Hi, our next product is a cheap folding camera quadcopter for first-time pilots, 14 and up, who want to film themselves on a walk. It sells under our brand and a contract manufacturer builds it, 200,000 a year. Price decides this market, so cost matters more than anything except that it flies well.

Folded, it has to drop into a 160 x 140 x 70 mm pouch with nothing taken off, and it should weigh under 170 g ready to fly. We're promising 10 minutes in the air on a 3.7 V pack, at about 17 W. It carries nothing but its own camera. It flies on dry days in light wind, so I want thrust of at least 1.3 times its weight at 3.7 V. Hands off the sticks, it should hold its place. Opening or folding an arm should take no more than 5 N at the arm's end, and an arm must never fold by itself in flight.

The pilot must be able to tilt the camera from level to straight down in the air, within 2 seconds. Lights in front should show which way it's facing. It pairs with our 2.4 GHz handset and sends video to a phone over Wi-Fi. The battery comes out without tools and charges from an ordinary USB-C cable. Beginners crash, so a broken propeller blade has to be something the buyer can change at home with a small screwdriver.

The designer's answer:

**What ten minutes asks for**

The pieces add up to about 153 g, a weight of 1.50 N, so each rotor hovers at 0.38 N. The brief's 17 W would carry 130 g; 153 g takes 17 x (153/130)^1.5 = 21.7 W, and ten minutes takes 3.6 Wh. A 900 mAh cell would save 5 g, but it holds 3.3 Wh and would be empty just before ten minutes. So I take one of 1,100 mAh, which holds 4.1 Wh. At 3.7 V the hover current is 5.9 A, so leads and connector need as much care as the motors.

The power needed to hover falls as the propellers grow. If nothing folded, two propellers side by side in a 140 mm pouch could be 70 mm at most. At equal thrust they would need 118/70 = 1.7 times the power of 118 mm ones, about 37 W, and would empty the cell in some seven minutes. So I take 118 mm propellers and fold the arms and blades. Open, the drone spans 300 mm by 255 mm over the turning blades.

The front motors stand 89 mm from the centreline. The nose comes within 63 mm of their axes and the tips reach 59, so about 4 mm is left in plan, and 3.5 mm once the arm rests on its stop.

**Folding four motors into two layers**

The front arms swing back 100° and the rear arms forward 110°, so both lie along the body. The rear motors then end up under the front arms. On an upright hinge the rear propeller's hub would top out at 42 mm above the ground, while the front arm's root starts at 30 mm. They would collide.

Lowering the whole rear arm by 14 mm would solve that, but it would put the rear blades about 25 mm above the ground when open, down in the grass. Instead the rear hinges lean 7.5°. The motor flies with its blades at 39 mm and sinks about 14 mm as it folds. The folded rear pod comes within about 1 mm of ground level, so no leg fits under it. The drone stands on legs under the front motors and on two feet below the tail. The rear arms fold first.

**Hinges that stay open**

A motor's reaction, 7 mN m at most, tries to turn its arm about the hinge. A friction joint could hold that, but it wouldn't bring the arm back to the same place each time. I use a stop and a sprung cam ring. The spring gives 4.6 N/mm x 4.6 mm = 21 N and presses two lobes with 50° flanks into grooves in the arm. At 4.15 mm radius that makes 21 x 4.15 x tan 50° = 0.10 N m without friction, and an estimated 0.2 N m with it. At the motor this is 2.6 N in front and 3.1 N behind. Each groove's far flank stands clear, so the lobe keeps pushing the arm onto its stop.

The front arms turn on posts of the frame. Spigots on the canopy enter the post tops, so each post is held at both ends. The rear arms hang on acetal pins, each with one screw from below.

**Arms, motors and blades**

Each arm is a 10 mm wide ABS channel with 1 mm walls, open below for the motor leads. A cemented cover closes it. At mid-length the front arm is 12 mm high, so the closed box has a torsion constant of about 4 x 99²/40 = 980 mm⁴, against about 10 for the open channel.

Brushed motors need simpler electronics, but their brushes wear, so I choose 1503 brushless outrunners of 3,800 rpm/V that drive the propellers directly. Hover is estimated at 8,140 rpm and 4.24 mN m, inside the rated 5. On a full cell, 10,300 rpm gives (10,300/8,140)² = 1.6 times the weight and needs 4.24 x 1.6 = 6.8 mN m, just under the 7 mN m peak; this must be measured, and the controllers' limit lowered if it's more. At 3.7 V, 9,300 rpm gives 1.3 times. Two 2 x 5 x 2.5 mm ball bearings carry each shaft.

The PA6 blades pivot freely between hub and plate. Spin throws them out, and they give way when they hit something.

**A camera that carries its own servo**

A servo in the hull would need a linkage to the nose. I put a 2 g servo in the camera's housing, behind the tilt axis, and let its spline hold on to the left cheek. The barrel is trapped between two cheeks and needs no axle screws. About 5 g at 10 mm asks for 0.5 mN m; the servo is rated at 8. At 60°/s, the 90° takes 1.5 s. The right cheek's stub is hollow and passes the seven thin leads.

**Battery, boards and leads**

A bare pouch cell behind a door would leave the buyer handling foil and a wire plug. Here the cell sits in a closed case that forms the tail, slides out backward and is held by one sprung latch. The case holds the USB-C socket and a 0.6 A charger. The motor controllers stop at 3 A each, so the whole drone draws 13 A at most through a 15 A connector.

The main board lies under the roof and carries flight control, radio and motor bridges. The Wi-Fi board hangs under the floor with a downward camera for holding position. Two LEDs shine through the nose. Three leads from each motor run round the hinge inside the arm's eye, and a loose bow in the hull pays out the length that folding a rear arm winds on.

**What moulding asks of the shapes**

At 200,000 a year, injection moulding gives bosses, hooks and lead channels at no extra step. The housings and arms are ABS, which can be solvent-cemented. The sliding cam rings and pins are acetal. Most faces that show have 1 or 2° of draft, the arms' sides and most inner faces 0.6°. The long seam on each flank is a step, so it needs no slide; the lamp windows in the canopy do need one. Left and right arms need separate cavities, because hinge and lead exit are handed.

**Assembly and repair**

The rear arms, camera and Wi-Fi board go on with the frame on its back. Then it is turned upright for the front arms, lamps and main board, whose sockets for the leads all lie on top. The canopy is screwed on from below, then come the belly, propellers and battery. Three screws free a propeller's top plate and both blades. One screw holds a rear arm, but changing any arm means taking off the belly and canopy, to unplug its motor.

**Check against the brief**

- Pouch: met. Folded, the drone is 153 x 126 x 59 mm, inside the 160 x 140 x 70. The width is over the folded front blades; the pods alone take 118.
- Mass under 170 g: likely, but not shown. A tally of the pieces comes to about 153 g, which leaves 17 g for the leads and the boards' small parts, so the first build must be weighed.
- Ten minutes at 17 W: not met. 17 W holds on paper only at 130 g, and 153 g takes 21.7 W: can the brief's 17 W rise to that? At that power the 4.1 Wh cell lasts 4.1/21.7 x 60 = 11 minutes on paper. With 5 g of leads and small parts it's 10.7, and the pack's resistance, some 50 milliohms, takes nearly a minute of that. So it's likely to fall just short of ten: the cell must grow, and ten minutes must be flown before release.
- Thrust of 1.3 times the weight at 3.7 V: 1.31 by estimate at 153 g, to be tested. It's likely to fall short: 5 g of leads and small parts would already bring it to 1.27. So the motors need a winding of more rpm/V, with their torque still held to 7 mN m, or the drone must lose weight.
- Arm force up to 5 N: 2.6 and 3.1 N by estimate, to be tested. Even without friction the detent holds 0.10/0.007 = 14 times the motor's reaction, so no arm folds by itself in flight.
- Camera tilt: met, level to straight down in 1.5 s of the 2 allowed.
- Holding position, also in light wind, handset and video links: fitted for, to be tested.
- Front lights, USB-C, battery without tools, blade change: met, by two lamps in the nose, the socket in the pack, a finger latch and three screws.
- Dry weather: met. The vents and motors are open, so rain is not allowed.
- Cost: not costed. This stays open until the manufacturer has priced pieces, moulds and assembly.

The main weak spot is vibration. With the give of the hinges, I estimate the arms' bending modes at around 100 Hz, close to the 136 Hz of hover, and neither camera nor board has dampers. The first mouldings need a tap test; if it confirms this, the hinges must be stiffened or the camera and board mounted on rubber. The propellers have no guards, and a learner can fly them into a face. So the blades' leading and trailing edges are rounded, where square ones would cut, and a blocked blade stops all four motors: when one motor misses its steps for 10 ms, some 50 steps at hover, the flight controller shuts every bridge. Before release, the rim of each blade's tip must be rounded too, which needs a new tip shape that the model below doesn't have, and a test on a skin dummy must show no wound.

design.py (build123d, millimetres) builds the pieces and their assembly, and ends with product, the parts list, where each made piece names the folder of its shop programs. Part 1 of 3:

FILE: design.py
"""Folding camera quadcopter. The nose points to -y, the drone's left is +x."""
import math
from collections import namedtuple
from functools import cache

from build123d import *


SIDES = (1, -1)
ADD, CUT, KEEP = Mode.ADD, Mode.SUBTRACT, Mode.INTERSECT
ON_END = (Align.CENTER, Align.CENTER, Align.MIN)
FAR = 200

# ---- Mouldings
WALL, STOUT_WALL = 1.0, 1.25
DRAFT = 1.0  # degrees, on faces that show
CORE_DRAFT = 0.6  # degrees, inside
FIT = 0.15  # round a cover or plate in its opening

# ---- Screws: thread, length, head, and the holes and boss that go with them
Screw = namedtuple("Screw", "d length head head_h pilot clear recess boss")
SMALL = Screw(1.4, 4, 2.7, 1.16, 1.1, 1.6, 3.0, 3.0)  # thread-forming
SHELL = Screw(1.7, 6, 3.2, 1.41, 1.35, 1.9, 3.5, 3.6)  # thread-forming
PIVOT_SCREW = Screw(2, 14, 3.8, 1.66, 1.6, 2.3, 4.1, 0)  # thread-forming
MOTOR_SCREW = Screw(1.6, 3, 3.2, 1.3, 1.6, 1.8, 3.4, 0)  # ISO 7045
HUB_SCREW = MOTOR_SCREW._replace(length=5)
WASHER = (1.7, 4, 0.3)  # ISO 7089, under a motor screw's head
SEAM_W, SEAM_DEPTH = 0.5, 0.15  # the fine grooves that show

# ---- Hull: frame and belly
BELLY_Z, FLOOR_Z, NOSE_Z = 9.5, 30, 40.2  # underside; top of the floor and widest line; top of the nose plate
HULL_FRONT, CANOPY_END, TAIL_END = -40, 56, 77
HULL = [(19.8, HULL_FRONT, 3), (19.8, 0), (18.7, 65, 3)]
HULL_DRAFT = 2.0
HULL_ROOT, NOSE_T = 1.7, 1.0  # wall at the floor, which thins toward both rims; the nose plate
FLANK_SEAM_Z, FLANK_SEAMS_Y = 33, (-34.5, -2)  # a seam along each flank, and an upright one below and above the floor
BELLY_RIM = [(-FAR, 16.5), (27.5, 16.5), (29, 19), (FAR, 19)]
BELLY_STEP, BELLY_STEP_LINE = 0.6, [(23, BELLY_Z - 1), (27.5, 16.5)]  # the belly's front part stands back by this much
BELLY_SCREWS = [(s * 12.3, y) for y in (-12.5, 33) for s in SIDES]
BELLY_SEAT, BELLY_WALL = 22, 0.9
FOOT, FOOT_D = (10.5, 59.5), 6.6
BELLY_VENTS = [(2.8 * k, y) for y, n in ((-27, 4), (-1, 4), (26, 3), (45, 4)) for k in range(-n, n + 1)]
NOSE_VENTS = [(2.8 * k, -55.5) for k in range(-4, 5)]  # they let air in under the board
BELLY_VENT_L, NOSE_VENT_L, VENT_W = 16, 22, 1.5
CABLE_BAY = (-10, 10, -37, -22)  # opening in the floor
LIGHTENING = [(-12, 12, -9, 3.5), (-12, 12, 18.5, 29), (-6.3, 6.3, 31, 37), (-12, 12, 53, 61)]
TUNNEL_W, TUNNEL_Z, HOOP_L, HOOP_T = 13.95, 41.7, 8, 1.25  # half width and roof of the hoops that guide the battery
BOARD_HOOP_Y, TAIL_HOOP_Y = 12, 45
RAIL_H, RAIL_FRONT, RAIL_FLARE = 3, -11, 2.6  # rails join the hoops and flare at the tunnel's mouth
FLOOR_RAMP = (2, 0.45)  # length and depth, at the far edge of each hoop's window
LEAD_GUIDE, LEAD_RISE_X = (8, 37), 16.6  # a rib that keeps the rear leads off the tail screw; where the motor leads rise beside the board

# ---- Canopy. Roof rows: y, height in the middle, crease x and z, shoulder x and z
ROOF = [(-78, 51.4, 16.2, 50.4, 27, 46.4), (-66, 53.0, 16.2, 52.0, 27, 47.6), (-54, 54.4, 16.2, 53.3, 27.3, 48.4),
        (-42, 55.7, 16.2, 54.4, 27.6, 49.3), (-30, 57.0, 16.2, 55.3, 27.8, 49.9), (-18, 58.0, 16.1, 56.1, 27.3, 50.0),
        (-6, 58.5, 16.0, 56.6, 24.0, 49.8), (6, 58.5, 16.0, 56.7, 20.6, 49.5), (18, 58.1, 16.0, 56.5, 19.5, 49.2),
        (30, 57.3, 15.9, 55.9, 19.2, 48.9), (42, 56.3, 15.8, 55.2, 19.0, 48.6), (54, 55.0, 15.7, 54.2, 18.7, 48.2),
        (66, 52.8, 15.5, 52.1, 18.4, 46.8), (78, 49.0, 15.3, 48.4, 18.1, 43.8)]
CANOPY_Z = 35.8  # lowest point of the rim, where the plan is measured
NOSE_CORNER, CHEEK_CORNER = (19.2, -74.8), (26.2, -59.5)  # the nose stays 3.5 mm from the blade tips
CANOPY = [(9, -76.3, 40), (*NOSE_CORNER, 5), (*CHEEK_CORNER, 12), (27.7, -40, 20), (27.7, -14, 4), (20.1, 2, 12), (18.6, 80)]
CANOPY_WALL, CANOPY_CREASE, CANOPY_EDGE = 0.95, 2, 1.2
CANOPY_RIM = [(-FAR, 40), (-72, 40), (-38.2, CANOPY_Z), (-37.6, 43.2), (-14, 43.2), (2, 47.4), (CANOPY_END, 46.8), (FAR, 46.8)]
NOSE_ARCH = [(18, 40), (12.5, 41.2)]  # x and z of the rim above the camera
NOSE_SCREW, NOSE_SEAT = (21, -48), 37.4
TAIL_SCREW, TAIL_SEAT = (12.2, TAIL_HOOP_Y), 43.4
PANEL_BOW, PANEL = (4.5, -21.3, 25), [(11, -19.8, 2.5), (9.9, CANOPY_END, 1.5)]
BROW_Y, BROW_RISE = -35, 1.1  # the roof ahead of the panel rises from here by so many degrees, between two creases
PANEL_PROUD = 0.15
PANEL_STRAPS = [(-23, -18.5), (16, 19), (52, CANOPY_END + 2)]  # the panel lies on these
PANEL_HOOKS, HOOK_Z, HOOK_W, BARB = (-1, 34), 51.6, 4, 0.45
PANEL_SLOT_X, PANEL_SLOT_Y, PANEL_SLOT = 2.9, 46.3, (10.5, 1.7)
BUTTON_Y, BUTTON_D, BUTTON_TOP, BUTTON_COLLAR = -10.5, 9.4, 59.1, 56.4
BUTTON_PLAY = 0.4  # under the collar, so that the canopy cannot hold the switch down
LAMP_ALONG, LAMP_Z, LENS_D = 0.6, 44.1, 4.9  # share of the way along the nose's corner facet
LAMP_SCOOP, LAMP_WALL, LAMP_FLARE = 0.5, 1.5, 27
LAMP_BOARD, LAMP_BACK, LAMP_LEAD = (10, 7.6, 0.8), 4.6, (3.1, 1)

# ---- Arm hinges
POST_D, POST_PLAY = 6.4, 0.25  # greased
POST_ROOT, PIN_ROOT = POST_D + 0.2, POST_D + 0.05  # a front post and a rear pin at their foot
POST_SOCKET, POST_SEAT, SPIGOT_D = 2.2, 1.5, 3.8  # the canopy's spigot stands so deep in a front post's top, on a floor that its screw clamps
EYE_R, SLEEVE_R, EYE_ROOF = 6.6, 4.55, 2.4
SHIM_D, SHIM_T, SHIM_GAP = 9, 1.0, 0.2  # the detent's cam ring, which slides on the post
LOBE_DEPTH, LOBE_TIP, LOBE_FLANK, LOBE_SPAN = 0.75, 0.9, 50, (3.4, 4.9)  # its two lobes lie right under the spring, so that the ring isn't bent
GROOVE_RELIEF = 0.2  # a groove's floor and far flank stand clear, so that the lobe drives the arm onto its stop
FRONT_RELIEF = 0.45  # a front groove's far flank: this eye has no heel, and takes up its play on the post as well
KEY_W, KEY_H, KEY_PLAY, KEY_SPAN = 2.8, 3.2, 0.1, (4.55, 6.3)  # a key beside each lobe runs in a slot of the canopy or lug
# The spring's ends are closed, not ground. It gives 4.6 N/mm: 21 N seated and 24 N on top of the lobes. Greased, an arm leaves its detent at about 0.2 N m.
SPRING_D, SPRING_WIRE, SPRING_COILS, SPRING_FREE, SPRING_FITTED = 8.5, 0.8, 2, 9.7, 5.1
SPRING_SEAT = SHIM_GAP + SHIM_T + SPRING_FITTED  # above the eye
KEY_SLOT_H = KEY_H + LOBE_DEPTH + 0.35
KEY_RIB_IN, KEY_SLOT_R = 6.2, 1.2  # the canopy's slotted ribs take the detent's torque: their reach inboard of the post, and the slot's rounded end
CROSS_RIB_Z = 50.5  # the canopy's rib from post to post
RAMP_R = 8  # outside this an arm may rise above its eye
CAP_R, CAP_T = 7.2, 2.8  # the rear hinge pin's head
LUG_BOSS, LUG_BOSS_L, LUG_KEY = 3.6, 5, (1.0, 1.5)  # the lug's upright boss, which stands in the pin, and the key that clocks the pin
PIVOT_SCREW_AT = (-1.4, -1.15)  # the middle of its screw's seat, across and along the pin
HEEL_AT, HEEL_R, HEEL_T = 204, 9, 2.5  # a rear eye's second open stop, which takes the load off the pin: degrees from the arm, reach, thickness

# ---- Arms. top and bottom: (distance from the hinge, z); notch: where the leads leave the eye, in degrees from the arm; props: the ribs under which its cover lies
Arm = namedtuple("Arm", "pivot eye_z eye_h length heading fold lean pod_z top bottom notch props")
FRONT = Arm((22, -25.5), 41.6, 11.55, 77.5, -30, 100, 0, 22, ((10, 41.6, 20), (59.5, 38, 4), (65.5, 34.4, 3)),
            ((16, 30.1), (62, 25), (68, 22)), (95, 228), (24, 53))
REAR = Arm((30, 51), 23.6, 6.2, 65, 20, -110, 7.5, 17, ((11, 26.4, 20), (53, 28.3, 20)),
           ((8, 15.3), (55.5, 17)), (68, 222), (19, 43))  # the lean lets the motor fold in under the front arm
ARM_W, ARM_EDGE = 10, 1.0
COVER_START, BOND = 8.6, 0.05  # the cemented cover closes the arm into a box; the gap of a cemented seam
NECK_RIBS, NECK_END, STOP_WEB, WEB_CLEAR = (1.4, -1.6), 15, 8.5, 4.8  # the web stands clear of the leads
POD_D, POD_H, MOTOR_SEAT = 20.6, 9.3, 7.4
POD_SCREWS = [(1.8, s * 6.5) for s in SIDES]
LEG_AT, LEG_TOP, LEG_TIP = 3.6, (9.6, 7.8), (6.6, 5.8)
JAMB = (5.0, 4.95)  # from a front arm's middle to its open and its folded stop
JAMB_T, JAMB_L, JAMB_TOP, EAR_T = 2.8, 9.6, 42.8, 2
EAR_BRACES, BRACE_H = ((-3.1, 4.6), (3.1, 0.3)), 5.5  # under each ear: beside the post, and reach; the short one clears the folded rear hub
LUG = [(-13.5, -13.6), (7.3, -5.2, 7.3), (7.3, 9.2, 4.2), (-13.5, 12.6)]
LUG_CROWN, LUG_BLEND = 1.5, 2.6
LUG_STOPS = (4.86, 4.78)  # from a rear arm's middle to its open and its folded stop
REAR_LEAD_Y = 58.6  # where the rear leads enter the hull

# ---- Motor 1503, from its mounting face
BASE_D, BASE_H, MOTOR_PCD = 14, 2.2, 10
BEARING, BEARING_Z = (2, 5, 2.5), (0.6, 4.9)
STATOR_D, STATOR_H, STATOR_Z, SLOTS, MAGNETS = 15, 3, 3.7, 9, 12
BELL_D, BELL_Z, BELL_TOP = 19.6, 2.2, 9.8
STUB_D, STUB_FLAT, HUB_Z, STUB_IN = 3, 1.2, 11.9, 3
MOTOR_HOLES = [(MOTOR_PCD / 2 * math.cos(a), MOTOR_PCD / 2 * math.sin(a)) for a in (0, 2 * math.pi / 3, -2 * math.pi / 3)]
LEAD_R = 7.9  # where the three leads go down through the pod

# ---- Propeller. Blade rows: distance from the pivot, leading and trailing edge, pitch, thickness, edge land, rise
PIVOT_R, PIVOT_D, ROOT_D, ROOT_T, ROOT_PLAY = 6.3, 3, 6.8, 2.4, 0.2
HUB_W, HUB_T, PLATE_W, PLATE_T = 7.2, 1.2, 8, 2.2
HUB_BLOCK = (2.4, 3.4)
BLADE_SWING = 100
BLADE = [(4.6, 3.4, -3.4, 0, 2.4, 2.4, 0), (7, 4.7, -6.4, 12, 1.8, 1.1, 0), (9.5, 5.7, -8.9, 19, 1.5, 0.65, 0.05),
         (12, 6.0, -9.8, 21, 1.4, 0.55, 0.1), (26, 5.2, -8.1, 18.5, 1.1, 0.55, 0.5), (40, 4.3, -6.0, 15, 0.9, 0.55, 1.1),
         (54, 3.3, -3.9, 12, 0.8, 0.55, 1.8)]
BLADE_WIDEST = 3  # the row at which the shank becomes the blade
BLADE_L, TIP_R = 52.7, 2.4
ROTOR_ANGLE = {"front left": 57, "front right": -64, "rear left": -49, "rear right": 51}
STOWED_ANGLE = {"front left": 72, "front right": -72, "rear left": -48, "rear right": 48}

# ---- Camera, from its tilt axis
CAMERA = (0, -63, 21.5)
BARREL_D, BARREL_W = 18.4, 24
FACE, FACE_R, FACE_Y, BEZEL_T = (21, 16.4), 4, 10.5, 1.2
CAMERA_SCREW_Z = 6.6
SERVO, SERVO_TOP, SERVO_AXIS = (15, 16, 8), 9.5, 4
SPLINE_D, SPLINE_ROOT, SPLINE_TEETH, SPLINE_L = 3, 2.6, 15, 3.4  # the servo's 15-tooth spline
BARREL_RING = 10.6  # a fine groove near each end
MODULE_Y, MODULE_W, CAMERA_LENS_D = 4.4, 9.8, 6.4
AXLE_D, AXLE_PLAY, AXLE_IN = 7, 0.3, 3
CHEEK_IN, CHEEK_OUT, CHEEK_NECK, CHEEK_CAP_D = 12.35, 20, 16.9, 10
CHEEK_TOP, CHEEK_LOW, CHEEK_BACK = FLOOR_Z - WALL - CAMERA[2], BELLY_RIM[0][1] + 0.1 - CAMERA[2], HULL_FRONT + 2 - CAMERA[1]
CHEEK_ARM = [(0, 9), (13, CHEEK_TOP), (CHEEK_BACK, CHEEK_TOP), (CHEEK_BACK, CHEEK_LOW), (12, CHEEK_LOW), (4, -8.1)]
CHEEK_SCREW, CHEEK_TAB, CHEEK_TONGUE = (14.6, -19.5), 2.2, 2.6  # a webbed tongue runs on under the floor to its screw
CHEEK_DOWEL, DOWEL_D = (14.3, -35), 2

# ---- Battery pack
PACK_FRONT, PACK_Z, PACK_SEAM, PACK_TOP, PACK_W, PACK_WALL = -12, 30.1, 36, 41.4, 13.8, 0.95
TAIL = [(18.8, CANOPY_END + 0.3), (18.6, 73, 3), (15.2, TAIL_END, 3)]
CELL, CELL_Y = (25, 60, 8), 2
LATCH_W, LATCH_T, LATCH_ROOT, LATCH_Z, LATCH_TIP, CATCH_Z, CATCH = 6.5, 1.35, 65, 50.9, 48, 52.6, 0.8
LATCH_BEND, LATCH_GAP, LATCH_SPARE = 5, 0.5, 0.55  # degrees; beside the tongue; between barb and catch when the pack is home
LATCH_LEG, LATCH_FOOT = (8, 1.3), 46.4  # the latch's leg stands in a blind slot of the lid
PACK_NOSE, PACK_LAP = 1, 0.7  # the chamfer that leads the pack in, and the height of the step that joins its halves
PLUG, BLADE_PITCH, FUNNEL = (11, 5, 5), 5, 0.7  # blade connector
CHARGE_BOARD, CHARGE_Y, CHARGE_Z, CHARGE_LEAD = (28, 9, 0.8), 71.1, 33.6, (9.6, 68.2)
USB_MOUTH = (9.4, 3.7, 0.4)  # USB-C receptacle
CHARGE_LAMP_X, CHARGE_WINDOW = 7.6, (1.2, 2.2, 0.2)  # the charge lamp shines through here, beside a USB plug's grip

# ---- Main board and modules
BOARD, BOARD_Y, BOARD_Z = (30, 68, 0.8), -16, 46.7
BOARD_SCREWS = [(s * 11.8, y) for y in (-42, BOARD_HOOP_Y) for s in SIDES]
SUPPLY_PADS = [(s * BLADE_PITCH / 2, -16) for s in SIDES]
AERIAL_PAD = (0, 16.1)
# Sockets on top of the board: the pins' pitch, width beyond the outer pins, reach to the mouth and to the back, height
Socket = namedtuple("Socket", "pitch margin mouth back height")
PICO_LOCK, EZMATE = Socket(1.5, 2.65, 3.35, 2.8, 2), Socket(1.2, 1.55, 2.55, 2, 1.55)
MOTOR_SOCKET_X, MOTOR_SOCKET_Y = 10.5, {FRONT: -34.5, REAR: 1.5}
NOSE_SOCKET_Y, SERVO_SOCKET_X, VIDEO_SOCKET_X, LAMP_SOCKET_X = -46.7, -3.85, 3.25, 9.8
SWITCH_W, SWITCH_H, SWITCH_TRAVEL, PLUNGER_D = 6, 5, 0.25, 3.5
VIDEO_BOARD, VIDEO_Y, VIDEO_Z = (22, 26, 1), 5.5, 17  # it hangs under the frame's floor, parts downward
VIDEO_SCREWS = [(s * 8.8, VIDEO_Y) for s in SIDES]
FLOW_Y, FLOW_L, FLOW_WINDOW = 13, 5, 8


# ---------------------------------------------------------------- Features
def tan(angle):
    return math.tan(math.radians(angle))


def polar(r, angle, side=0.0):
    """The point r along a heading and `side` to the left of it."""
    c, s = math.cos(math.radians(angle)), math.sin(math.radians(angle))
    return r * c - side * s, r * s + side * c


def height(line, u):
    """The height of a polyline at u; level beyond its ends."""
    u = min(max(u, line[0][0]), line[-1][0])
    return next(a[1] + (b[1] - a[1]) * (u - a[0]) / (b[0] - a[0]) for a, b in zip(line, line[1:]) if u <= b[0])


def under(line, lift=0.0, to=-FAR):
    """The region between a polyline, run on level at both ends, and the height `to`."""
    run = [(-FAR, line[0][1])] * (line[0][0] > -FAR) + list(line) + [(FAR, line[-1][1])] * (line[-1][0] < FAR)
    return [(u, v + lift, *r) for u, v, *r in run] + [(FAR, to), (-FAR, to)]


def both_sides(half):
    return list(half) + [(-p[0], *p[1:]) for p in reversed(half)]


def rect(u0, u1, v0, v1, r=0):
    return [(u0, v0, r), (u1, v0, r), (u1, v1, r), (u0, v1, r)]


def centred(w, h, r=0, at=(0, 0)):
    return rect(at[0] - w / 2, at[0] + w / 2, at[1] - h / 2, at[1] + h / 2, r)


def grown(points, grow):
    """The corners (u, v) or (u, v, radius) of an outline, moved outward by grow."""
    at = [Vector(p[0], p[1]) for p in points]
    turn = math.copysign(1, sum(a.cross(b).Z for a, b in zip(at, at[1:] + at[:1])))
    out = []
    for k, p in enumerate(points):
        a, b = (at[k] - at[k - 1]).normalized(), (at[(k + 1) % len(at)] - at[k]).normalized()
        to = at[k] + Vector(a.Y + b.Y, -a.X - b.X) * (turn * grow / (1 + a.dot(b)))
        r = p[2] if len(p) > 2 else 0
        out.append((to.X, to.Y, r and max(r + grow * math.copysign(1, a.cross(b).Z * turn), 0.2)))
    return out


def outline(points, plane=Plane.XY, grow=0.0):
    corners = grown(points, grow)
    with BuildSketch(plane) as sketch:
        Polygon(*[c[:2] for c in corners], align=None)
        for u, v, r in corners:
            if r:
                fillet(sketch.vertices().sort_by_distance((u, v, 0))[0], r)
    return sketch.sketch


def tapered(points, z0, z1, draft=DRAFT, grow=0.0, plane=Plane.XY, mode=ADD):
    """A drafted extrusion: the outline lies at z0 and shrinks toward z1."""
    start = outline(points, plane.offset(z0), grow)
    if not draft:
        return extrude(start, amount=abs(z1 - z0), dir=plane.z_dir * math.copysign(1, z1 - z0), mode=mode)
    return loft([start, outline(points, plane.offset(z1), grow - abs(z1 - z0) * tan(draft))], ruled=True, mode=mode)


def block(points, z0, z1, plane=Plane.XY, mode=ADD):
    return tapered(points, z0, z1, 0, plane=plane, mode=mode)


def through(points, plane=Plane.YZ, mode=CUT):
    """A side profile, extruded right through."""
    return block(points, -FAR, FAR, plane, mode)


def peg(at, d, z0, z1, draft=CORE_DRAFT, plane=Plane.XY, mode=ADD):
    """A round boss or hole: d across at z0, shrinking toward z1."""
    length = abs(z1 - z0)
    with Locations(Plane(plane.from_local_coords((*at, z0)), plane.x_dir, plane.z_dir * math.copysign(1, z1 - z0))):
        if draft:
            return Cone(d / 2, d / 2 - length * tan(draft), length, align=ON_END, mode=mode)
        return Cylinder(d / 2, length, align=ON_END, mode=mode)


def hole(at, d, z0, z1, plane=Plane.XY):
    return peg(at, d, z0, z1, 0, plane, CUT)


def lead_in(at, d, z, way, size=0.3, plane=Plane.XY):
    """A chamfer at the mouth of a hole that runs from z in the direction `way`."""
    peg(at, d + 2 * size, z, z + way * (size + 0.1), 45, plane, CUT)


def pilot(at, mouth, way, screw, depth=None, plane=Plane.XY):
    """A thread-forming screw's hole. Beyond the screw it runs on, drafted, to core its boss out."""
    depth = depth or screw.length
    straight = min(depth, screw.length - WALL)
    hole(at, screw.pilot, mouth, mouth + way * straight, plane)
    if depth > straight:
        peg(at, screw.pilot, mouth + way * straight, mouth + way * depth, 2 * DRAFT, plane, CUT)
    lead_in(at, screw.pilot, mouth, way, 0.2, plane)


def screw_boss(at, end, root, screw, depth=None, plane=Plane.XY):
    peg(at, screw.boss, end, root, -DRAFT, plane)
    pilot(at, end, math.copysign(1, root - end), screw, depth, plane)


def screw_well(at, mouth, seat, screw, foot=None, plane=Plane.XY):
    """A sunk seat for a screw's head; its floor is one wall thick. foot: where its tube starts."""
    way = math.copysign(1, seat - mouth)
    peg(at, screw.recess + 1.8, seat + way * WALL, mouth if foot is None else foot, -CORE_DRAFT, plane)
    peg(at, screw.recess, seat, mouth - way, -CORE_DRAFT, plane, CUT)
    hole(at, screw.clear, seat, seat + way * WALL, plane)


def flatted(d, flat, z0, z1, plane=Plane.XY, mode=ADD):
    """A round section with a flat on its -x side."""
    with BuildSketch(plane.offset(z0)) as section:
        Circle(d / 2)
        with Locations((-flat, 0)):
            Rectangle(d, d, align=(Align.MAX, Align.CENTER), mode=CUT)
    return extrude(section.sketch, amount=z1 - z0, mode=mode)


def slot(at, length, width, z0, z1, turn=0, plane=Plane.XY, mode=CUT):
    with BuildSketch(plane.offset(z0)) as section:
        with Locations(at):
            SlotOverall(length, width, rotation=turn)
    return extrude(section.sketch, amount=z1 - z0, mode=mode)


def turned(profile, plane=Plane.XY, mode=ADD):
    """A profile (r, z), revolved about the plane's normal."""
    return revolve(outline(profile, Plane(plane.origin, plane.x_dir, -plane.y_dir)), Axis(plane.origin, plane.z_dir), mode=mode)


def spline(z0, z1, grow=0.0, mode=ADD):
    """The servo's toothed spline, along x."""
    step = 360 / SPLINE_TEETH
    tooth = ((SPLINE_ROOT, -0.38), (SPLINE_D, -0.15), (SPLINE_D, 0.15), (SPLINE_ROOT, 0.38))
    return block([polar(d / 2 + grow, step * (k + share)) for k in range(SPLINE_TEETH) for d, share in tooth], z0, z1, Plane.YZ, mode)


def mirrored(part, about=Plane.YZ):
    with BuildPart() as other:
        add(part.mirror(about))
    return other.part


# ---------------------------------------------------------------- Places
def hinge_plane(arm):
    """The top face of a left arm's eye. A leaning axis tips along the chord of the motor's swing."""
    toward = arm.heading + arm.fold / 2 + math.copysign(90, arm.fold)
    across = Vector(*polar(-1, toward), tan(arm.lean)) if arm.lean else Vector(0, 1, 0)
    return Plane((*arm.pivot, arm.eye_z), across, (*polar(tan(arm.lean), toward), 1))


PIN_Z = -REAR.eye_h - 0.05  # the face of a rear hinge pin's head, along the hinge's axis


def pivot_screw_seat():
    """The left rear hinge's screw stands upright inside its leaning pin."""
    return hinge_plane(REAR).from_local_coords((PIVOT_SCREW_AT[0], 0, PIN_Z + PIVOT_SCREW_AT[1]))


def arm_place(arm, side=1):
    return Location((side * arm.pivot[0], arm.pivot[1], 0), (0, 0, arm.heading if side > 0 else 180 - arm.heading))


def eye_plane(arm):
    """The hinge plane in the arm's own coordinates."""
    return Plane(arm_place(arm).inverse() * hinge_plane(arm).location)


def on_side(plane, side):
    """A plane of the left side, or its counterpart on the right with x and z mirrored."""
    flip = lambda v: Vector(side * v.X, v.Y, v.Z)
    return Plane(flip(plane.origin), flip(plane.x_dir), flip(plane.z_dir))


def swing(arm, stops, reach=24):
    """The fan that an arm sweeps between its two stops, round its hinge."""
    way, shut = math.copysign(1, arm.fold), arm.heading + arm.fold
    return [polar(0, arm.heading, -way * stops[0]), polar(reach, arm.heading, -way * stops[0]), polar(1.3 * reach, arm.heading + arm.fold / 2),
            polar(reach, shut, way * stops[1]), polar(0, shut, way * stops[1])]


def lamp_plane(side=1):
    """On the nose's corner facet at the lens: z out of the nose, y up."""
    a, b = Vector(side * NOSE_CORNER[0], NOSE_CORNER[1], LAMP_Z), Vector(side * CHEEK_CORNER[0], CHEEK_CORNER[1], LAMP_Z)
    along = (b - a).normalized() * side
    out = along.cross(Vector(0, 0, 1))
    return Plane(a + (b - a) * LAMP_ALONG - out * ((LAMP_Z - CANOPY_Z) * tan(DRAFT)), along, out)


def panel_edge(y):
    return height([(p[1], p[0]) for p in PANEL], y)


# ---------------------------------------------------------------- Canopy
@cache
def roof(sink=0.0):
    """All that lies under the canopy's crowned top and its two facets, lowered by sink."""
    sections = []
    for y, top, xc, zc, xs, zs in ROOF:
        edge = (xs + (xs - xc) * 0.45, zs + (zs - zc) * 0.45)
        (_, crease, edge, foot) = [p[:2] for p in grown(both_sides([(0.01, top), (xc, zc), edge, (edge[0], 24)]), -sink)[:4]]
        left = lambda p: (-p[0], p[1])
        with BuildSketch(Plane.XZ.offset(-y)) as section:
            with BuildLine():
                ThreePointArc(left(crease), (0, top - sink), crease)
                Polyline(crease, edge, foot, left(foot), left(edge), left(crease))
            make_face()
        sections.append(section.sketch)
    with BuildPart() as solid:
        loft(sections)
    return solid.part


@cache
def canopy_body(wall=0.0):
    with BuildPart() as body:
        tapered(both_sides(CANOPY), CANOPY_Z - 4, 62, grow=4 * tan(DRAFT) - wall)
        add(roof(wall), mode=KEEP)
        if not wall:  # the two creases, then the edge between the sides and the top
            fillet([e for e in body.edges() if e.length > 100 and abs(e.center().X) < ROOF[0][2] + 1], CANOPY_CREASE)
            sides = [f for f in body.faces() if abs(f.normal_at().Z) < 0.05 and f.center().Y < TAIL_END]
            fillet([e for f in sides for e in f.edges() if e.bounding_box().min.Z > NOSE_Z], CANOPY_EDGE)
    return body.part


def behind_canopy(mode=CUT):
    through([(CANOPY_END, CANOPY_RIM[-1][1]), (CANOPY_END - 20 * tan(DRAFT), CANOPY_RIM[-1][1] + 20), (FAR, 70), (FAR, CANOPY_RIM[-1][1])], mode=mode)


def roof_layer(points, top, bottom, grow=0.0, draft=0):
    """What lies within an outline between two depths under the roof; None leaves that side open."""
    with BuildPart() as layer:
        tapered(points, 44, 62, draft, grow)
        if top is not None:
            add(roof(top), mode=KEEP)
        if bottom is not None:
            add(roof(bottom), mode=CUT)
    return layer.part


def up_to_roof(build):
    """Bosses and ribs that grow up into the canopy's skin."""
    with BuildPart() as parts:
        build()
        add(canopy_body(WALL / 2), mode=KEEP)
    return parts.part


SPRING_Z = FRONT.eye_z + SPRING_SEAT
SPIGOT_Z = SPRING_Z - POST_SOCKET


def hinge_ribs():
    """Over the front posts: a rib from one to the other, the springs' seats, and the slotted ribs that guide the shims' keys."""
    (x, y), guide = FRONT.pivot, sum(KEY_SPAN) / 2
    tapered(centred(2 * x + 12, WALL, at=(0, y)), SPRING_Z, 60, -CORE_DRAFT)
    through(both_sides([(x - 4.8, SPRING_Z - 1), (x - 4.8, SPRING_Z), (x - 8, CROSS_RIB_Z)]), Plane.XZ)
    for s in SIDES:
        tapered(centred(WALL, 2 * guide, at=(s * x, y)), SPRING_Z, 60, -CORE_DRAFT)
        for side in SIDES:
            tapered(rect(s * (x - KEY_RIB_IN), s * (x + 6), y + side * guide - 0.6, y + side * guide + 0.6), CANOPY_RIM[3][1] + 0.1, 60, -CORE_DRAFT)
            tapered(centred(6, 1.1, at=(s * x, y + side * guide)), FRONT.eye_z + 0.5, SPRING_Z, -CORE_DRAFT)
        block([(s * x + u, FRONT.eye_z + v, *r) for u, v, *r in key_slot()], -y - guide - 1, -y + guide + 1, Plane.XZ, CUT)
        peg((s * x, y), SPIGOT_D, SPIGOT_Z, 60, -CORE_DRAFT)
        turned([(SPIGOT_D / 2 - 0.3, SPIGOT_Z), (SPIGOT_D, SPIGOT_Z), (SPIGOT_D, SPIGOT_Z + 0.6), (SPIGOT_D / 2 + 0.3, SPIGOT_Z + 0.6)], Plane((s * x, y, 0)), CUT)


def key_slot():
    half = (KEY_W + KEY_PLAY) / 2
    return both_sides([(half + 0.5, 0.4), (half + 0.04, 0.9), (half, KEY_SLOT_H + KEY_SLOT_R / 2, KEY_SLOT_R)])


def nose_arch(mode=CUT):
    block(both_sides([(NOSE_ARCH[0][0], CANOPY_Z), *NOSE_ARCH]), -NOSE_CORNER[1] - 2, FAR, Plane.XZ, mode)


def canopy_bosses():
    hinge_ribs()
    for s in SIDES:
        peg((s * NOSE_SCREW[0], NOSE_SCREW[1]), SHELL.boss, NOSE_Z, 60, -DRAFT)
        peg((s * TAIL_SCREW[0], TAIL_SCREW[1]), SHELL.boss, TAIL_SEAT + WALL, 60, -DRAFT)
        lamp = lamp_plane(s)  # the wall is thicker behind the lamp's scoop
        tapered(rect(-s * 8.4, s * 3.8, 0.3, LAMP_WALL), NOSE_Z + 0.3 - LAMP_Z, 16, -CORE_DRAFT, plane=Plane(lamp.origin, lamp.x_dir, (0, 0, 1)))
        for y in PANEL_HOOKS:  # the panel's hooks catch under a ledge, and a stop behind each keeps the panel from sliding aft
            edge, behind = panel_edge(y), y + HOOK_W / 2 + FIT
            tapered(centred(WALL, HOOK_W + 1.4, at=(s * (edge + FIT + 0.7), y)), HOOK_Z, 60, -CORE_DRAFT)
            tapered(rect(s * (edge - 0.9), s * (edge + FIT + 1.3), behind, behind + WALL), HOOK_Z - 0.6, 60, -CORE_DRAFT)


def lamp_window(side, mode=CUT):
    """The lens's hole and the scoop beside it. Both flare, so that a slide can leave them along x."""
    lamp = lamp_plane(side)
    tapered(centred(10.4, LENS_D + 0.9, LENS_D / 2 + 0.4, (-side * 2.3, 0)), -LAMP_SCOOP, 0.5, -LAMP_FLARE, plane=lamp, mode=mode)
    peg((0, 0), LENS_D + 0.1, -LAMP_SCOOP, -LAMP_WALL - 0.3, LAMP_FLARE, lamp, mode)


PANEL_RECESS = both_sides([PANEL_BOW, PANEL[0], (PANEL[1][0], CANOPY_END + 4)])


@cache
def brow():
    """The roof's middle, raised toward the panel."""
    with BuildPart() as rise:
        block(rect(-PANEL[0][0], PANEL[0][0], BROW_Y - 3, PANEL[0][1] + 1.5), 44, 62)
        add(roof().rotate(Axis((0, BROW_Y, height([r[:2] for r in ROOF], BROW_Y)), (1, 0, 0)), BROW_RISE), mode=KEEP)
    return rise.part


@cache
def make_canopy():
    with BuildPart() as canopy:
        add(canopy_body())
        add(brow())
        add(canopy_body(CANOPY_WALL), mode=CUT)
        through(under(CANOPY_RIM))
        nose_arch()
        for y0, y1 in PANEL_STRAPS:
            add(roof_layer(rect(-12, 12, y0, y1), WALL / 2, 2 * WALL))
        add(up_to_roof(canopy_bosses))
        add(roof_layer(PANEL_RECESS, None, WALL + 0.05, FIT), mode=CUT)
        behind_canopy()
        block(rect(-LATCH_W - 1, LATCH_W + 1, PANEL_STRAPS[-1][0], CANOPY_END), CATCH_Z, CATCH_Z + 0.9)  # the battery's latch catches on this
        for s in SIDES:
            pilot((s * FRONT.pivot[0], FRONT.pivot[1]), SPIGOT_Z, 1, SHELL, 5.2)
            pilot((s * NOSE_SCREW[0], NOSE_SCREW[1]), NOSE_Z, 1, SHELL, 9.5)
            pilot((s * TAIL_SCREW[0], TAIL_SCREW[1]), TAIL_SEAT + WALL, 1, SHELL, 9.4)
            lamp_window(s)
    return canopy.part


def panel_hook(side, y):
    x, top, low, tip = panel_edge(y) + 0.04, height([r[:2] for r in ROOF], y) - 1.1, HOOK_Z - 1.5, panel_edge(y) + FIT + 0.2 + BARB
    profile = [(x - 1.05, top), (x - 0.92, low), (x + 0.06, low), (tip, HOOK_Z - 0.5), (tip, HOOK_Z - 0.05), (x + 0.06, HOOK_Z - 0.05), (x, top)]
    with BuildPart() as hook:
        tapered(centred(6, HOOK_W, at=(side * x, y)), top, low, CORE_DRAFT)
        through([(side * u, v) for u, v in profile], Plane.XZ, KEEP)
    return hook.part


@cache
def make_top_panel():
    with BuildPart() as panel:
        add(roof_layer(both_sides([PANEL_BOW, *PANEL]), -PANEL_PROUD, WALL))
        peg((0, BUTTON_Y), BUTTON_D + 2.6, BUTTON_COLLAR, BUTTON_COLLAR + 1.5, 0)
        for y in PANEL_HOOKS:
            for s in SIDES:
                add(panel_hook(s, y))
        hole((0, BUTTON_Y), BUTTON_D + 0.4, 50, 62)
        lead_in((0, BUTTON_Y), BUTTON_D + 0.4, BUTTON_COLLAR, 1)
        for s in SIDES:
            slot((s * PANEL_SLOT_X, PANEL_SLOT_Y), *PANEL_SLOT, 50, 62, 90)
        with BuildSketch(Plane.XY.offset(BUTTON_TOP - 0.9)):  # the crescent behind the button
            with Locations((0, BUTTON_Y + 3)):
                Circle(BUTTON_D / 2 - 0.1)
                Circle(BUTTON_D / 2 - 1, mode=CUT)
            with Locations((0, BUTTON_Y)):
                Circle(BUTTON_D / 2 + 0.9, mode=CUT)
        extrude(amount=2, mode=CUT)
    return panel.part


@cache
def make_power_button():
    """A cap that is pressed onto the switch's plunger; origin on the plunger's top."""
    foot = BOARD_Z + BOARD[2] + SWITCH_H
    r, top, flange = BUTTON_D / 2, BUTTON_TOP - foot, BUTTON_COLLAR - foot - BUTTON_PLAY
    with BuildPart() as button:
        grip = PLUNGER_D / 2 - 0.03
        turned([(0, top - 1.1), (1.2, top - 1.1), (1.3, 0), (grip, 0), (grip, -0.9), (grip + 0.2, -1.1), (grip + 0.85, -1.1), (grip + 0.92, top - 1.1),
                (r - 1.05, top - 1.1), (r - 1, flange - 0.9), (r + 1, flange - 0.9), (r + 1, flange),
                (r, flange), (r - 0.05, top, 0.5), (0.9, top), (0.5, top + 0.3), (0, top + 0.3)])
    return button.part


@cache
def make_nose_lens():
    """Origin on the inside of the canopy's wall."""
    r = LENS_D / 2 - (LAMP_WALL - LAMP_SCOOP) * tan(LAMP_FLARE) - 0.05
    with BuildPart() as lens:
        with BuildSketch(Plane.XZ):
            with BuildLine():
                Polyline((r - 0.02, 1.2), (r, 0), (r + 1.2, 0), (r + 1.2, -1.1), (0, -1.1), (0, 2.3))
                TangentArc((0, 2.3), (r - 0.02, 1.2), tangent=(1, 0))
            make_face()
        revolve(axis=Axis.Z)
    return lens.part


# ---------------------------------------------------------------- Frame and belly
def hull(z0, z1, grow=0.0, mode=ADD):
    """The hull's outside, which narrows downward from the floor."""
    tapered(both_sides(HULL), z0, z1, HULL_DRAFT, grow + (z0 - FLOOR_Z) * tan(HULL_DRAFT), mode=mode)


def at_front_hinge(points, side=1):
    return [(side * (FRONT.pivot[0] + p[0]), FRONT.pivot[1] + p[1]) for p in points]


def behind_jambs(ahead):
    """The plan of all that lies behind a line `ahead` of the front arms' middles."""
    return both_sides(at_front_hinge([polar(-3, FRONT.heading, -ahead), polar(30, FRONT.heading, -ahead), (30, 130)]))


def lug_pocket_plane():
    """Upright, through the middle of the left rear spring, with x opposite to the way that the hinge leans."""
    hinge = hinge_plane(REAR)
    middle = hinge.offset(SPRING_SEAT / 2 - 0.5).origin
    return Plane((middle.X, middle.Y, 0), (hinge.x_dir.X, hinge.x_dir.Y, 0), (0, 0, 1))


@cache
def lug_pocket(grow=0.0):
    """The room for the left rear spring and shim, with a slot for each key."""
    hinge, upright = hinge_plane(REAR), lug_pocket_plane()
    with BuildPart() as pocket:
        tapered(centred(2 * KEY_SPAN[1] + 1.2, KEY_W + KEY_PLAY), REAR.eye_z + KEY_SLOT_H + 1, BELLY_Z, -CORE_DRAFT, plane=upright)
        block(centred(30, 30), KEY_SLOT_H, 20, hinge, CUT)
        peg((0, 0), SHIM_D + 0.7 + 2 * grow, FLOOR_Z + 2, BELLY_Z, -CORE_DRAFT, upright)
        block(centred(30, 30), SPRING_SEAT + grow, 20, hinge, CUT)
    return pocket.part


@cache
def rear_lug():
    """The left rear hinge's lug: a hollow shell with a leaning seat, whose two walls stop the arm."""
    hinge, skirt, plan, screw = hinge_plane(REAR), 0.2, Plane((*REAR.pivot, 0)), pivot_screw_seat()
    with BuildPart() as sweep:  # what the arm's root passes through
        tapered(swing(REAR, LUG_STOPS), FLOOR_Z, BELLY_Z, -CORE_DRAFT, plane=plan)
        peg((0, 0), 2 * EYE_R + 1.6, FLOOR_Z, BELLY_Z, -CORE_DRAFT, plan)
        turned([(0, skirt), (RAMP_R - 0.2, skirt), (RAMP_R + 11.8, skirt + 12), (0, skirt + 12)], hinge, CUT)
    with BuildPart() as boss:  # it stands in the pin and takes the screw
        end = hinge.offset(SPRING_SEAT).origin.Z - LUG_BOSS_L
        upright = Plane((screw.X, screw.Y, 0), (hinge.x_dir.X, hinge.x_dir.Y, 0), (0, 0, 1))
        turned([(0, end), (LUG_BOSS / 2 - 0.3, end), (LUG_BOSS / 2, end + 0.3), (LUG_BOSS / 2 + 0.06, FLOOR_Z + 1), (0, FLOOR_Z + 1)], upright)
        block(rect(-POST_D / 2 - 0.2, 0, -LUG_KEY[0] / 2, LUG_KEY[0] / 2), end + LUG_BOSS_L - LUG_KEY[1] - 0.4, FLOOR_Z + 1, upright)
    with BuildPart() as collar:  # round the shim and its spring: the eye bears under it when the arm is forced up or down
        peg((0, 0), 2 * EYE_R, FLOOR_Z, BELLY_Z, CORE_DRAFT, lug_pocket_plane())
        tapered([(-10.5, -12), (12, -12), (12, KEY_W / 2 + 1.3), (-8.2, KEY_W / 2 + 1.3), (-10.5, -0.2)], FLOOR_Z, BELLY_Z, CORE_DRAFT, plane=lug_pocket_plane())
        block(centred(30, 30), -20, skirt, hinge, CUT)
        tapered([polar(7, 50), polar(11, 50), polar(11, 80), polar(7, 80)], FLOOR_Z, BELLY_RIM[-1][1], CORE_DRAFT, plane=plan)  # backs the open stop
        tapered(LUG, FLOOR_Z, BELLY_Z, DRAFT, -0.5, plan, KEEP)
    with BuildPart() as blend:  # the lug's top sweeps up into the flank
        x, z = HULL[-1][0], FLOOR_Z + LUG_CROWN
        through([(x - 0.4, z - 0.5), (x + LUG_BLEND + 0.6, z - 0.5), (x + LUG_BLEND + 0.6, z), (x + 0.3, z + 0.2, LUG_BLEND), (x - 0.4, z + LUG_BLEND + 0.4)], Plane.XZ, ADD)
        through([(LUG[0][1] + REAR.pivot[1] + 2.6, z - 0.5), (CANOPY_END, z - 0.5), (CANOPY_END, z + 4), (LUG[0][1] + REAR.pivot[1] + 8, z + 4)], mode=KEEP)
    with BuildPart() as lug:
        tapered(LUG, FLOOR_Z, BELLY_RIM[-1][1], plane=plan)
        tapered(LUG, FLOOR_Z - 0.1, BELLY_Z, -CORE_DRAFT, -1.35, plan, CUT)
        block(rect(-13, -9.8, CANOPY_END - REAR.pivot[1] - 1, 11.2), FLOOR_Z - WALL, FLOOR_Z, plan)  # the floor runs on under the battery's tail
        add(collar.part)
        add(sweep.part, mode=CUT)
        heel = arm_place(REAR) * Location((*eye_middle(REAR)[0], 0), (0, 0, HEEL_AT))
        stop = [(HEEL_R + u, v) for u, v in ((-1.1, 0.03), (1.2, 0.03), (3.6, 2.6), (1.6, 3.3), (-1.1, 0.7))]  # for the eye's heel, tied to the front wall
        tapered(stop, BELLY_RIM[-1][1] + 0.5, FLOOR_Z, -CORE_DRAFT, -0.02, Plane(heel))
        tapered(LUG, FLOOR_Z, FLOOR_Z + LUG_CROWN, 50, plane=plan)
        add(blend.part)
        add(lug_pocket(), mode=CUT)
        add(boss.part)
        hole((screw.X, screw.Y), PIVOT_SCREW.pilot, end, screw.Z + PIVOT_SCREW.length + 0.5)
        lead_in((screw.X, screw.Y), PIVOT_SCREW.pilot, end, 1)
    return lug.part


def ear_brace(s, beside, reach):
    (x, y), z = FRONT.pivot, FLOOR_Z - EAR_T
    with BuildPart() as brace:
        tapered(centred(20, STOUT_WALL, at=(s * x, y + beside)), z + 0.5, z - BRACE_H - 1, CORE_DRAFT)
        through([(s * u, v) for u, v in ((x + reach, z + 0.5), (x + reach, z - 0.3), (x - 3, z - BRACE_H), (x - 3, z + 0.5))], Plane.XZ, KEEP)
    return brace.part


def tunnel(y, mode=CUT):
    """The room in one of the battery's hoops, with the window in the floor that its core comes through."""
    tapered(centred(2 * TUNNEL_W, HOOP_L + 0.2, at=(0, y)), TUNNEL_Z, FLOOR_Z - 3, -CORE_DRAFT, mode=mode)


def floor_ramp(y, mode=CUT):
    """The far edge of a hoop's window, which lifts a pack that comes in nose down."""
    edge, (length, depth) = y - HOOP_L / 2 - 0.2, FLOOR_RAMP
    block([(edge - length, FLOOR_Z), (edge + 0.1, FLOOR_Z), (edge + 0.1, FLOOR_Z - depth)], -TUNNEL_W, TUNNEL_W, Plane.YZ, mode)


@cache
def flank_seams():
    """The lines on both flanks. The upright ones are grooves; the long one is a step, which leaves the mould without a slide"""
    low, high = FLANK_SEAMS_Y
    with BuildPart() as step:
        through(rect(high + SEAM_W / 2, CANOPY_END + 1, FLANK_SEAM_Z, 49), mode=ADD)
        tapered(both_sides(HULL), FLANK_SEAM_Z, 50, CORE_DRAFT, -SEAM_DEPTH - (FLANK_SEAM_Z - FLOOR_Z) * tan(DRAFT), mode=CUT)
    with BuildPart() as lines:
        through([(high, FLANK_SEAM_Z), (high + SEAM_W, FLANK_SEAM_Z), (high + SEAM_W + 0.15, 49), (high - 0.15, 49)], mode=ADD)
        tapered(centred(60, SEAM_W, at=(0, low)), FLOOR_Z - EAR_T, BELLY_Z + 1, -CORE_DRAFT)
        tapered(both_sides(HULL), FLOOR_Z, 50, DRAFT, -SEAM_DEPTH - 0.05, mode=CUT)
        hull(FLOOR_Z, BELLY_Z, -SEAM_DEPTH, CUT)
        add(step.part)
    return lines.part


def battery_guides():
    """The rails along the tunnel, and the pocket that backs the battery's socket and props the board under the button."""
    mouth, top = TAIL_HOOP_Y + HOOP_L / 2, FLOOR_Z + RAIL_H
    back, half = PACK_FRONT - PLUG[1] - 0.15, PLUG[0] / 2 + 0.2
    for s in SIDES:
        inner, outer = s * (TUNNEL_W + 0.15), s * (TUNNEL_W + HOOP_T)
        tapered(rect(inner, outer, RAIL_FRONT, mouth - 1), top, FLOOR_Z, -CORE_DRAFT)
        flare = [(inner, mouth - 0.5), (outer, mouth - 0.5), (outer + s * (RAIL_FLARE + 0.3), CANOPY_END - 0.6), (inner + s * RAIL_FLARE, CANOPY_END - 0.6)]
        tapered(flare, PACK_SEAM + 1, FLOOR_Z, -CORE_DRAFT)
        tapered(rect(s * (half + 0.1), s * (half + 0.1 + STOUT_WALL), back - WALL, PACK_FRONT - 1.2), BOARD_Z, FLOOR_Z, -CORE_DRAFT)
        block([(s * (half - 0.1), BOARD_Z - 0.5), (s * (half + 0.4), BOARD_Z), (s * (half - 0.1), BOARD_Z)], -PACK_FRONT, -back + 2, Plane.XZ, CUT)
    tapered(rect(-half - 0.5, half + 0.5, back - WALL, back), PACK_SEAM + PLUG[2] / 2, FLOOR_Z, -CORE_DRAFT)

@cache
def make_frame():
    post_top, plate = SPRING_Z - 0.1, NOSE_Z - NOSE_T
    face, back = JAMB[0] - 1, JAMB[0] + JAMB_T
    jamb = [polar(r, FRONT.heading, -side) for r, side in ((-1, face), (JAMB_L, face), (JAMB_L, back), (-1, EYE_R + 1.4))]
    buttress = [polar(r, FRONT.heading, -side) for r, side in ((7.2, back - 1), (JAMB_L - 0.2, back - 1), (JAMB_L - 0.2, 2 * back), (7.2, 2 * back))]
    gusset = [polar(r, FRONT.heading, -side) for r, side in ((0, -2), (4.4, -4.4), (JAMB_L - 0.3, 0.5), (JAMB_L - 0.3, back - 1), (0, back - 1))]
    with BuildPart() as nose:
        tapered(both_sides(CANOPY), plate, NOSE_Z, 0, -WALL - FIT - 0.05)
        hull(plate, FLOOR_Z)
        with BuildPart():  # a lip behind the canopy's arch
            tapered(both_sides(CANOPY), NOSE_Z, NOSE_ARCH[1][1] + 0.4, 0, -WALL - FIT - 0.2)
            tapered(both_sides(CANOPY), NOSE_Z, NOSE_ARCH[1][1] + 0.4, 0, -2 * WALL - FIT - 0.2, mode=CUT)
            block(rect(-NOSE_ARCH[0][0] + 2, NOSE_ARCH[0][0] - 2, -FAR, NOSE_CORNER[1] + 3), 0, FAR, mode=KEEP)
        block(behind_jambs(JAMB[0] + JAMB_T / 2), 0, FAR, mode=CUT)
    with BuildPart() as frame:
        tapered(both_sides(HULL), FLOOR_Z, 50)
        through(under(CANOPY_RIM, -0.05, FAR))
        block(rect(-30, 30, -FAR, FRONT.pivot[1]), 0, FAR, mode=CUT)
        hull(FLOOR_Z, BELLY_Z)
        through(under(BELLY_RIM))
        add(flank_seams(), mode=CUT)
        add(nose.part)
        add([rear_lug(), rear_lug().mirror(Plane.YZ)])
        for s in SIDES:  # ears and jambs of the front hinges
            peg((s * FRONT.pivot[0], FRONT.pivot[1]), 2 * EYE_R, FLOOR_Z, FLOOR_Z - EAR_T, 10)
            tapered(at_front_hinge(gusset, s), FLOOR_Z, FLOOR_Z - EAR_T, 10)  # ties the jamb's foot to the post
            tapered(at_front_hinge(jamb, s), plate, FLOOR_Z - EAR_T, CORE_DRAFT)
            tapered(at_front_hinge(jamb, s), plate, JAMB_TOP, CORE_DRAFT)
            tapered(at_front_hinge(buttress, s), plate, JAMB_TOP - 0.2, CORE_DRAFT)
            for brace in EAR_BRACES:
                add(ear_brace(s, *brace))
        tapered(both_sides(HULL), FLOOR_Z, 50, -CORE_DRAFT, -HULL_ROOT, mode=CUT)
        tapered(rect(-16, 16, HULL_FRONT + STOUT_WALL, HULL_FRONT + 3), FLOOR_Z, 50, -CORE_DRAFT, mode=CUT)  # the front wall is thinner
        tapered(both_sides(HULL), FLOOR_Z - WALL, BELLY_Z, -CORE_DRAFT, -HULL_ROOT - 0.05, mode=CUT)
        tapered(rect(-TAIL[0][0] - 0.3, TAIL[0][0] + 0.3, CANOPY_END + 0.2, FAR), FLOOR_Z, 50, -CORE_DRAFT, mode=CUT)  # room for the battery's tail
        for s in SIDES:
            pivot = (s * FRONT.pivot[0], FRONT.pivot[1])
            tapered(at_front_hinge(swing(FRONT, JAMB, 14), s), FLOOR_Z, 50, -CORE_DRAFT, mode=CUT)
            peg(pivot, 2 * EYE_R + 0.5, FLOOR_Z, 50, -CORE_DRAFT, mode=CUT)
            peg(pivot, POST_ROOT, FLOOR_Z, post_top)
            peg(pivot, POST_ROOT + 0.7, FLOOR_Z, FLOOR_Z + 0.4, 45)
            turned([(POST_D / 2 - 0.35, post_top), (POST_D, post_top), (POST_D, post_top - 0.6), (POST_D / 2 + 0.25, post_top - 0.6)], Plane((*pivot, 0)), CUT)
            peg(pivot, SPIGOT_D + 0.1, SPIGOT_Z, post_top + 1, -CORE_DRAFT, mode=CUT)
            peg(pivot, SHELL.recess, SPIGOT_Z - POST_SEAT, FLOOR_Z - 3, -CORE_DRAFT, mode=CUT)
            hole(pivot, SHELL.clear, FLOOR_Z, post_top)
            nose_screw = (s * NOSE_SCREW[0], NOSE_SCREW[1])
            peg(nose_screw, 6.4, plate, NOSE_SEAT - 1.8, 8)
            peg(nose_screw, SHELL.recess, NOSE_SEAT + 1, NOSE_SEAT - 2, -DRAFT, mode=CUT)
            hole(nose_screw, SHELL.clear, NOSE_SEAT, NOSE_Z)
            cheek_screw = (s * CHEEK_SCREW[0], CHEEK_SCREW[1])
            peg(cheek_screw, SHELL.boss, FLOOR_Z + 4.6, FLOOR_Z, -CORE_DRAFT)
            pilot(cheek_screw, FLOOR_Z - WALL, 1, SHELL, 4.7)
            dowel, under_floor = Plane((s * CHEEK_DOWEL[0], CHEEK_DOWEL[1], FLOOR_Z - WALL)), 0.2 - CHEEK_TAB
            turned([(0, 0), (DOWEL_D / 2, 0), (DOWEL_D / 2, under_floor + 0.3), (DOWEL_D / 2 - 0.3, under_floor), (0, under_floor)], dowel)
            tapered(centred(WALL, 4, at=(s * LEAD_GUIDE[0], LEAD_GUIDE[1])), BELLY_SEAT + 1, FLOOR_Z - WALL, -CORE_DRAFT)
            tapered(rect(s * (CHEEK_IN - FIT), s * (CHEEK_NECK + FIT), HULL_FRONT - 1, HULL_FRONT + 3), FLOOR_Z - WALL, BELLY_Z, -CORE_DRAFT, mode=CUT)
            tapered(centred(5, 2.4, at=(s * 17.6, REAR_LEAD_Y)), 24, BELLY_Z, -8, mode=CUT)  # the rear leads come in here
            block(centred(2.2, 24, 0.8, (s * (LEAD_RISE_X - 0.1), MOTOR_SOCKET_Y[REAR] + 5)), FLOOR_Z - 2, FLOOR_Z + 0.1, mode=CUT)  # and rise here
            lamp = lamp_plane(s)
            for end in SIDES:  # slots for the lamp board
                stand = Plane(lamp.from_local_coords((end * LAMP_BOARD[0] / 2, NOSE_Z - LAMP_Z, -LAMP_BACK - LAMP_BOARD[2] / 2)), lamp.x_dir * end, (0, 0, 1))
                block(rect(-0.8, 1.35, -1.75, 1.75), 0, 2.6, stand)
                block(rect(-1, 0.1, -0.5, 0.5), 0, 3, stand, CUT)
        battery_guides()
        for y in (BOARD_HOOP_Y, TAIL_HOOP_Y):
            tapered(centred(2 * (TUNNEL_W + HOOP_T + 0.05), HOOP_L, at=(0, y)), TUNNEL_Z + HOOP_T, FLOOR_Z, -CORE_DRAFT)
            tunnel(y)
            floor_ramp(y)
            block(centred(16, HOOP_L / 2, 1.5, (0, y)), TUNNEL_Z, TUNNEL_Z + 2, mode=CUT)
        for s in SIDES:
            screw_well((s * TAIL_SCREW[0], TAIL_SCREW[1]), TUNNEL_Z, TAIL_SEAT, SHELL)
        for x, y in BOARD_SCREWS:
            screw_boss((x, y), BOARD_Z, NOSE_Z if y < 0 else TUNNEL_Z + WALL, SMALL, 3.8)
        for at in BELLY_SCREWS:
            screw_boss(at, BELLY_SEAT + WALL, FLOOR_Z - WALL, SMALL, 6)
        for at in VIDEO_SCREWS:
            screw_boss(at, VIDEO_Z + VIDEO_BOARD[2], FLOOR_Z - WALL, SMALL._replace(boss=2.8), 6)
        for at in NOSE_VENTS:
            slot(at, NOSE_VENT_L, VENT_W, plate - 0.1, NOSE_Z + 0.1, 90)
        for opening in [CABLE_BAY] + LIGHTENING:
            block(rect(*opening, 2), FLOOR_Z - 2, FLOOR_Z + 0.1, mode=CUT)
    return frame.part


def belly_room(wall, mode=CUT):
    tapered(both_sides(HULL), FLOOR_Z, BELLY_Z + wall, HULL_DRAFT, -BELLY_STEP - wall, mode=mode)


@cache
def make_belly_cover():
    with BuildPart() as flank:
        hull(FLOOR_Z, BELLY_Z)
        chamfer(flank.faces().sort_by(Axis.Z)[0].edges(), 1.2)
        through([*BELLY_STEP_LINE, (27.5, FAR), (-FAR, FAR), (-FAR, BELLY_Z - 1)])
    with BuildPart() as room:
        belly_room(BELLY_WALL, ADD)
        hull(FLOOR_Z, BELLY_Z + 1.9, -WALL)
        block(rect(-30, 30, -FAR, 30), 0, FAR, mode=CUT)
        belly_room(BELLY_WALL, ADD)
    with BuildPart() as belly:
        hull(FLOOR_Z, BELLY_Z, -BELLY_STEP)
        chamfer(belly.faces().sort_by(Axis.Z)[0].edges(), 0.6)
        add(flank.part)
        add(room.part, mode=CUT)
        through(under(BELLY_RIM, 0, FAR))
        for s in SIDES:
            foot = Plane((s * FOOT[0], FOOT[1], 0))
            turned([(0, 0), (FOOT_D / 2 - 0.7, 0, 1.5), (FOOT_D / 2, BELLY_Z + 0.1), (0, BELLY_Z + 0.1)], foot)
            turned([(0, 1.1), (FOOT_D / 2 - 2, 1.1), (FOOT_D / 2 - 1.6, 1.5), (FOOT_D / 2 - 0.9, BELLY_Z + 1.2), (0, BELLY_Z + 1.2)], foot, CUT)
        for at in BELLY_SCREWS:
            screw_well(at, BELLY_Z, BELLY_SEAT, SMALL)
            peg(at, SMALL.recess + 1.8, BELLY_SEAT + WALL, BELLY_SEAT + WALL + 0.8, 0)  # a collar that centres the frame's boss
            hole(at, SMALL.boss + 0.2, BELLY_SEAT + WALL, BELLY_SEAT + 3)
        for at in BELLY_VENTS:
            slot(at, BELLY_VENT_L, VENT_W, BELLY_Z - 1, BELLY_Z + 1.2, 90)
        hole((0, FLOW_Y), FLOW_WINDOW, BELLY_Z - 1, BELLY_Z + 2)
    return belly.part


# ---------------------------------------------------------------- Arms
def over_eye(arm, sink=0.0, mode=CUT):
    """The room that the shim and the lug need above the eye."""
    peg((0, 0), 2 * (RAMP_R + 0.4 * sink), -sink, 12, -45, eye_plane(arm), mode)


def under_eye(arm, mode=CUT):
    peg((0, 0), 2 * (CAP_R + 0.4), -arm.eye_h, -arm.eye_h - 25, -15, eye_plane(arm), mode)


def eye_middle(arm):
    at = eye_plane(arm).from_local_coords((0, 0, -arm.eye_h / 2))
    return (at.X, at.Y), at.Z


def lead_notch(arm, mode=CUT):
    at, z = eye_middle(arm)
    a, b = arm.notch
    fan = [polar(SLEEVE_R + 0.4, a), polar(10, a), polar(12, (a + b) / 2), polar(10, b), polar(SLEEVE_R + 0.4, b), polar(SLEEVE_R + 0.9, (3 * b + a) / 4),
           polar(SLEEVE_R + 0.9, (a + b) / 2), polar(SLEEVE_R + 0.9, (b + 3 * a) / 4)]
    tapered([(at[0] + u, at[1] + v) for u, v in fan], z - arm.eye_h / 2 + 3.8, z - arm.eye_h / 2 - 2, -DRAFT, mode=mode)


def lobe(top, deeper=0.0, wider=0.0):
    """The section of a detent's lobe, up to `top` above the eye's face. A groove is deeper, and wider on one side."""
    foot, head, low = LOBE_TIP / 2 - deeper / tan(LOBE_FLANK), LOBE_TIP / 2 + (LOBE_DEPTH + top) / tan(LOBE_FLANK), -LOBE_DEPTH - deeper
    left, right = min(wider, 0), max(wider, 0)
    return [(left - head, top), (left - foot, low, 0.3), (right + foot, low, 0.3), (right + head, top)]


def detent_grooves(arm):
    """In the eye's top face, a pair for the open arm and a pair for the folded one."""
    wider = FRONT_RELIEF if arm is FRONT else GROOVE_RELIEF
    for angle, way in ((0, 1), (-arm.fold, -1)):
        for half in (0, 180):
            groove = Plane(eye_plane(arm).location * Location((0, 0, 0), (0, 0, angle + half)) * Plane.YZ.location)
            block(lobe(0.1, GROOVE_RELIEF, math.copysign(wider, way * arm.fold)), -0.1, LOBE_SPAN[1] + 0.5, groove, CUT)


def heel(arm, grow=0.0, depths=(-HEEL_T, 0)):
    """The tooth behind a rear eye, above the leads."""
    at = eye_middle(arm)[0]
    plan = [polar(SLEEVE_R - 0.3, HEEL_AT), polar(HEEL_R, HEEL_AT), polar(HEEL_R, HEEL_AT, -1.2), polar(EYE_R - 0.2, HEEL_AT - 42), polar(SLEEVE_R - 0.3, HEEL_AT - 42)]
    with BuildPart() as tooth:
        tapered([(at[0] + u, at[1] + v) for u, v in plan], 0, FLOOR_Z, 0, grow)
        block(centred(40, 40), *depths, eye_plane(arm), KEEP)
    return tooth.part


@cache
def arm_room(arm, wall):
    """The channel in an arm, open downward from the eye to the pod."""
    low, motor = min(arm.pod_z, arm.bottom[0][1]), (arm.length, 0)
    at, z = eye_middle(arm)
    with BuildPart() as room:
        tapered(rect(0, arm.length - 5, -ARM_W / 2, ARM_W / 2), low - 1, 50, CORE_DRAFT, -wall)
        peg(at, 2 * (EYE_R - wall) + 0.15, z - arm.eye_h / 2 - 2, 50, 0.75)
        tapered(under(arm.top, 0, FAR), -FAR, FAR, 0, wall, Plane.XZ, CUT)
        over_eye(arm, EYE_ROOF * wall)
        peg(motor, POD_D + 2 * wall - 0.2, arm.pod_z + MOTOR_SEAT - wall, 50, -CORE_DRAFT, mode=CUT)
        peg(motor, POD_D - 2 * wall, arm.pod_z - 1, arm.pod_z + MOTOR_SEAT - wall, DRAFT)
    return room.part


def cover_prop(arm, s):
    """A rib on the arm's flank that the cover lies under; the leads run along the other flank."""
    with BuildPart() as rib:
        tapered(rect(s - 0.45, s + 0.45, -ARM_W / 2 + WALL / 2 + 0.1, 0.5), height(arm.bottom, s), 50, -CORE_DRAFT)
        tapered(under(arm.bottom), -FAR, FAR, 0, WALL, Plane.XZ, CUT)
    return rib.part
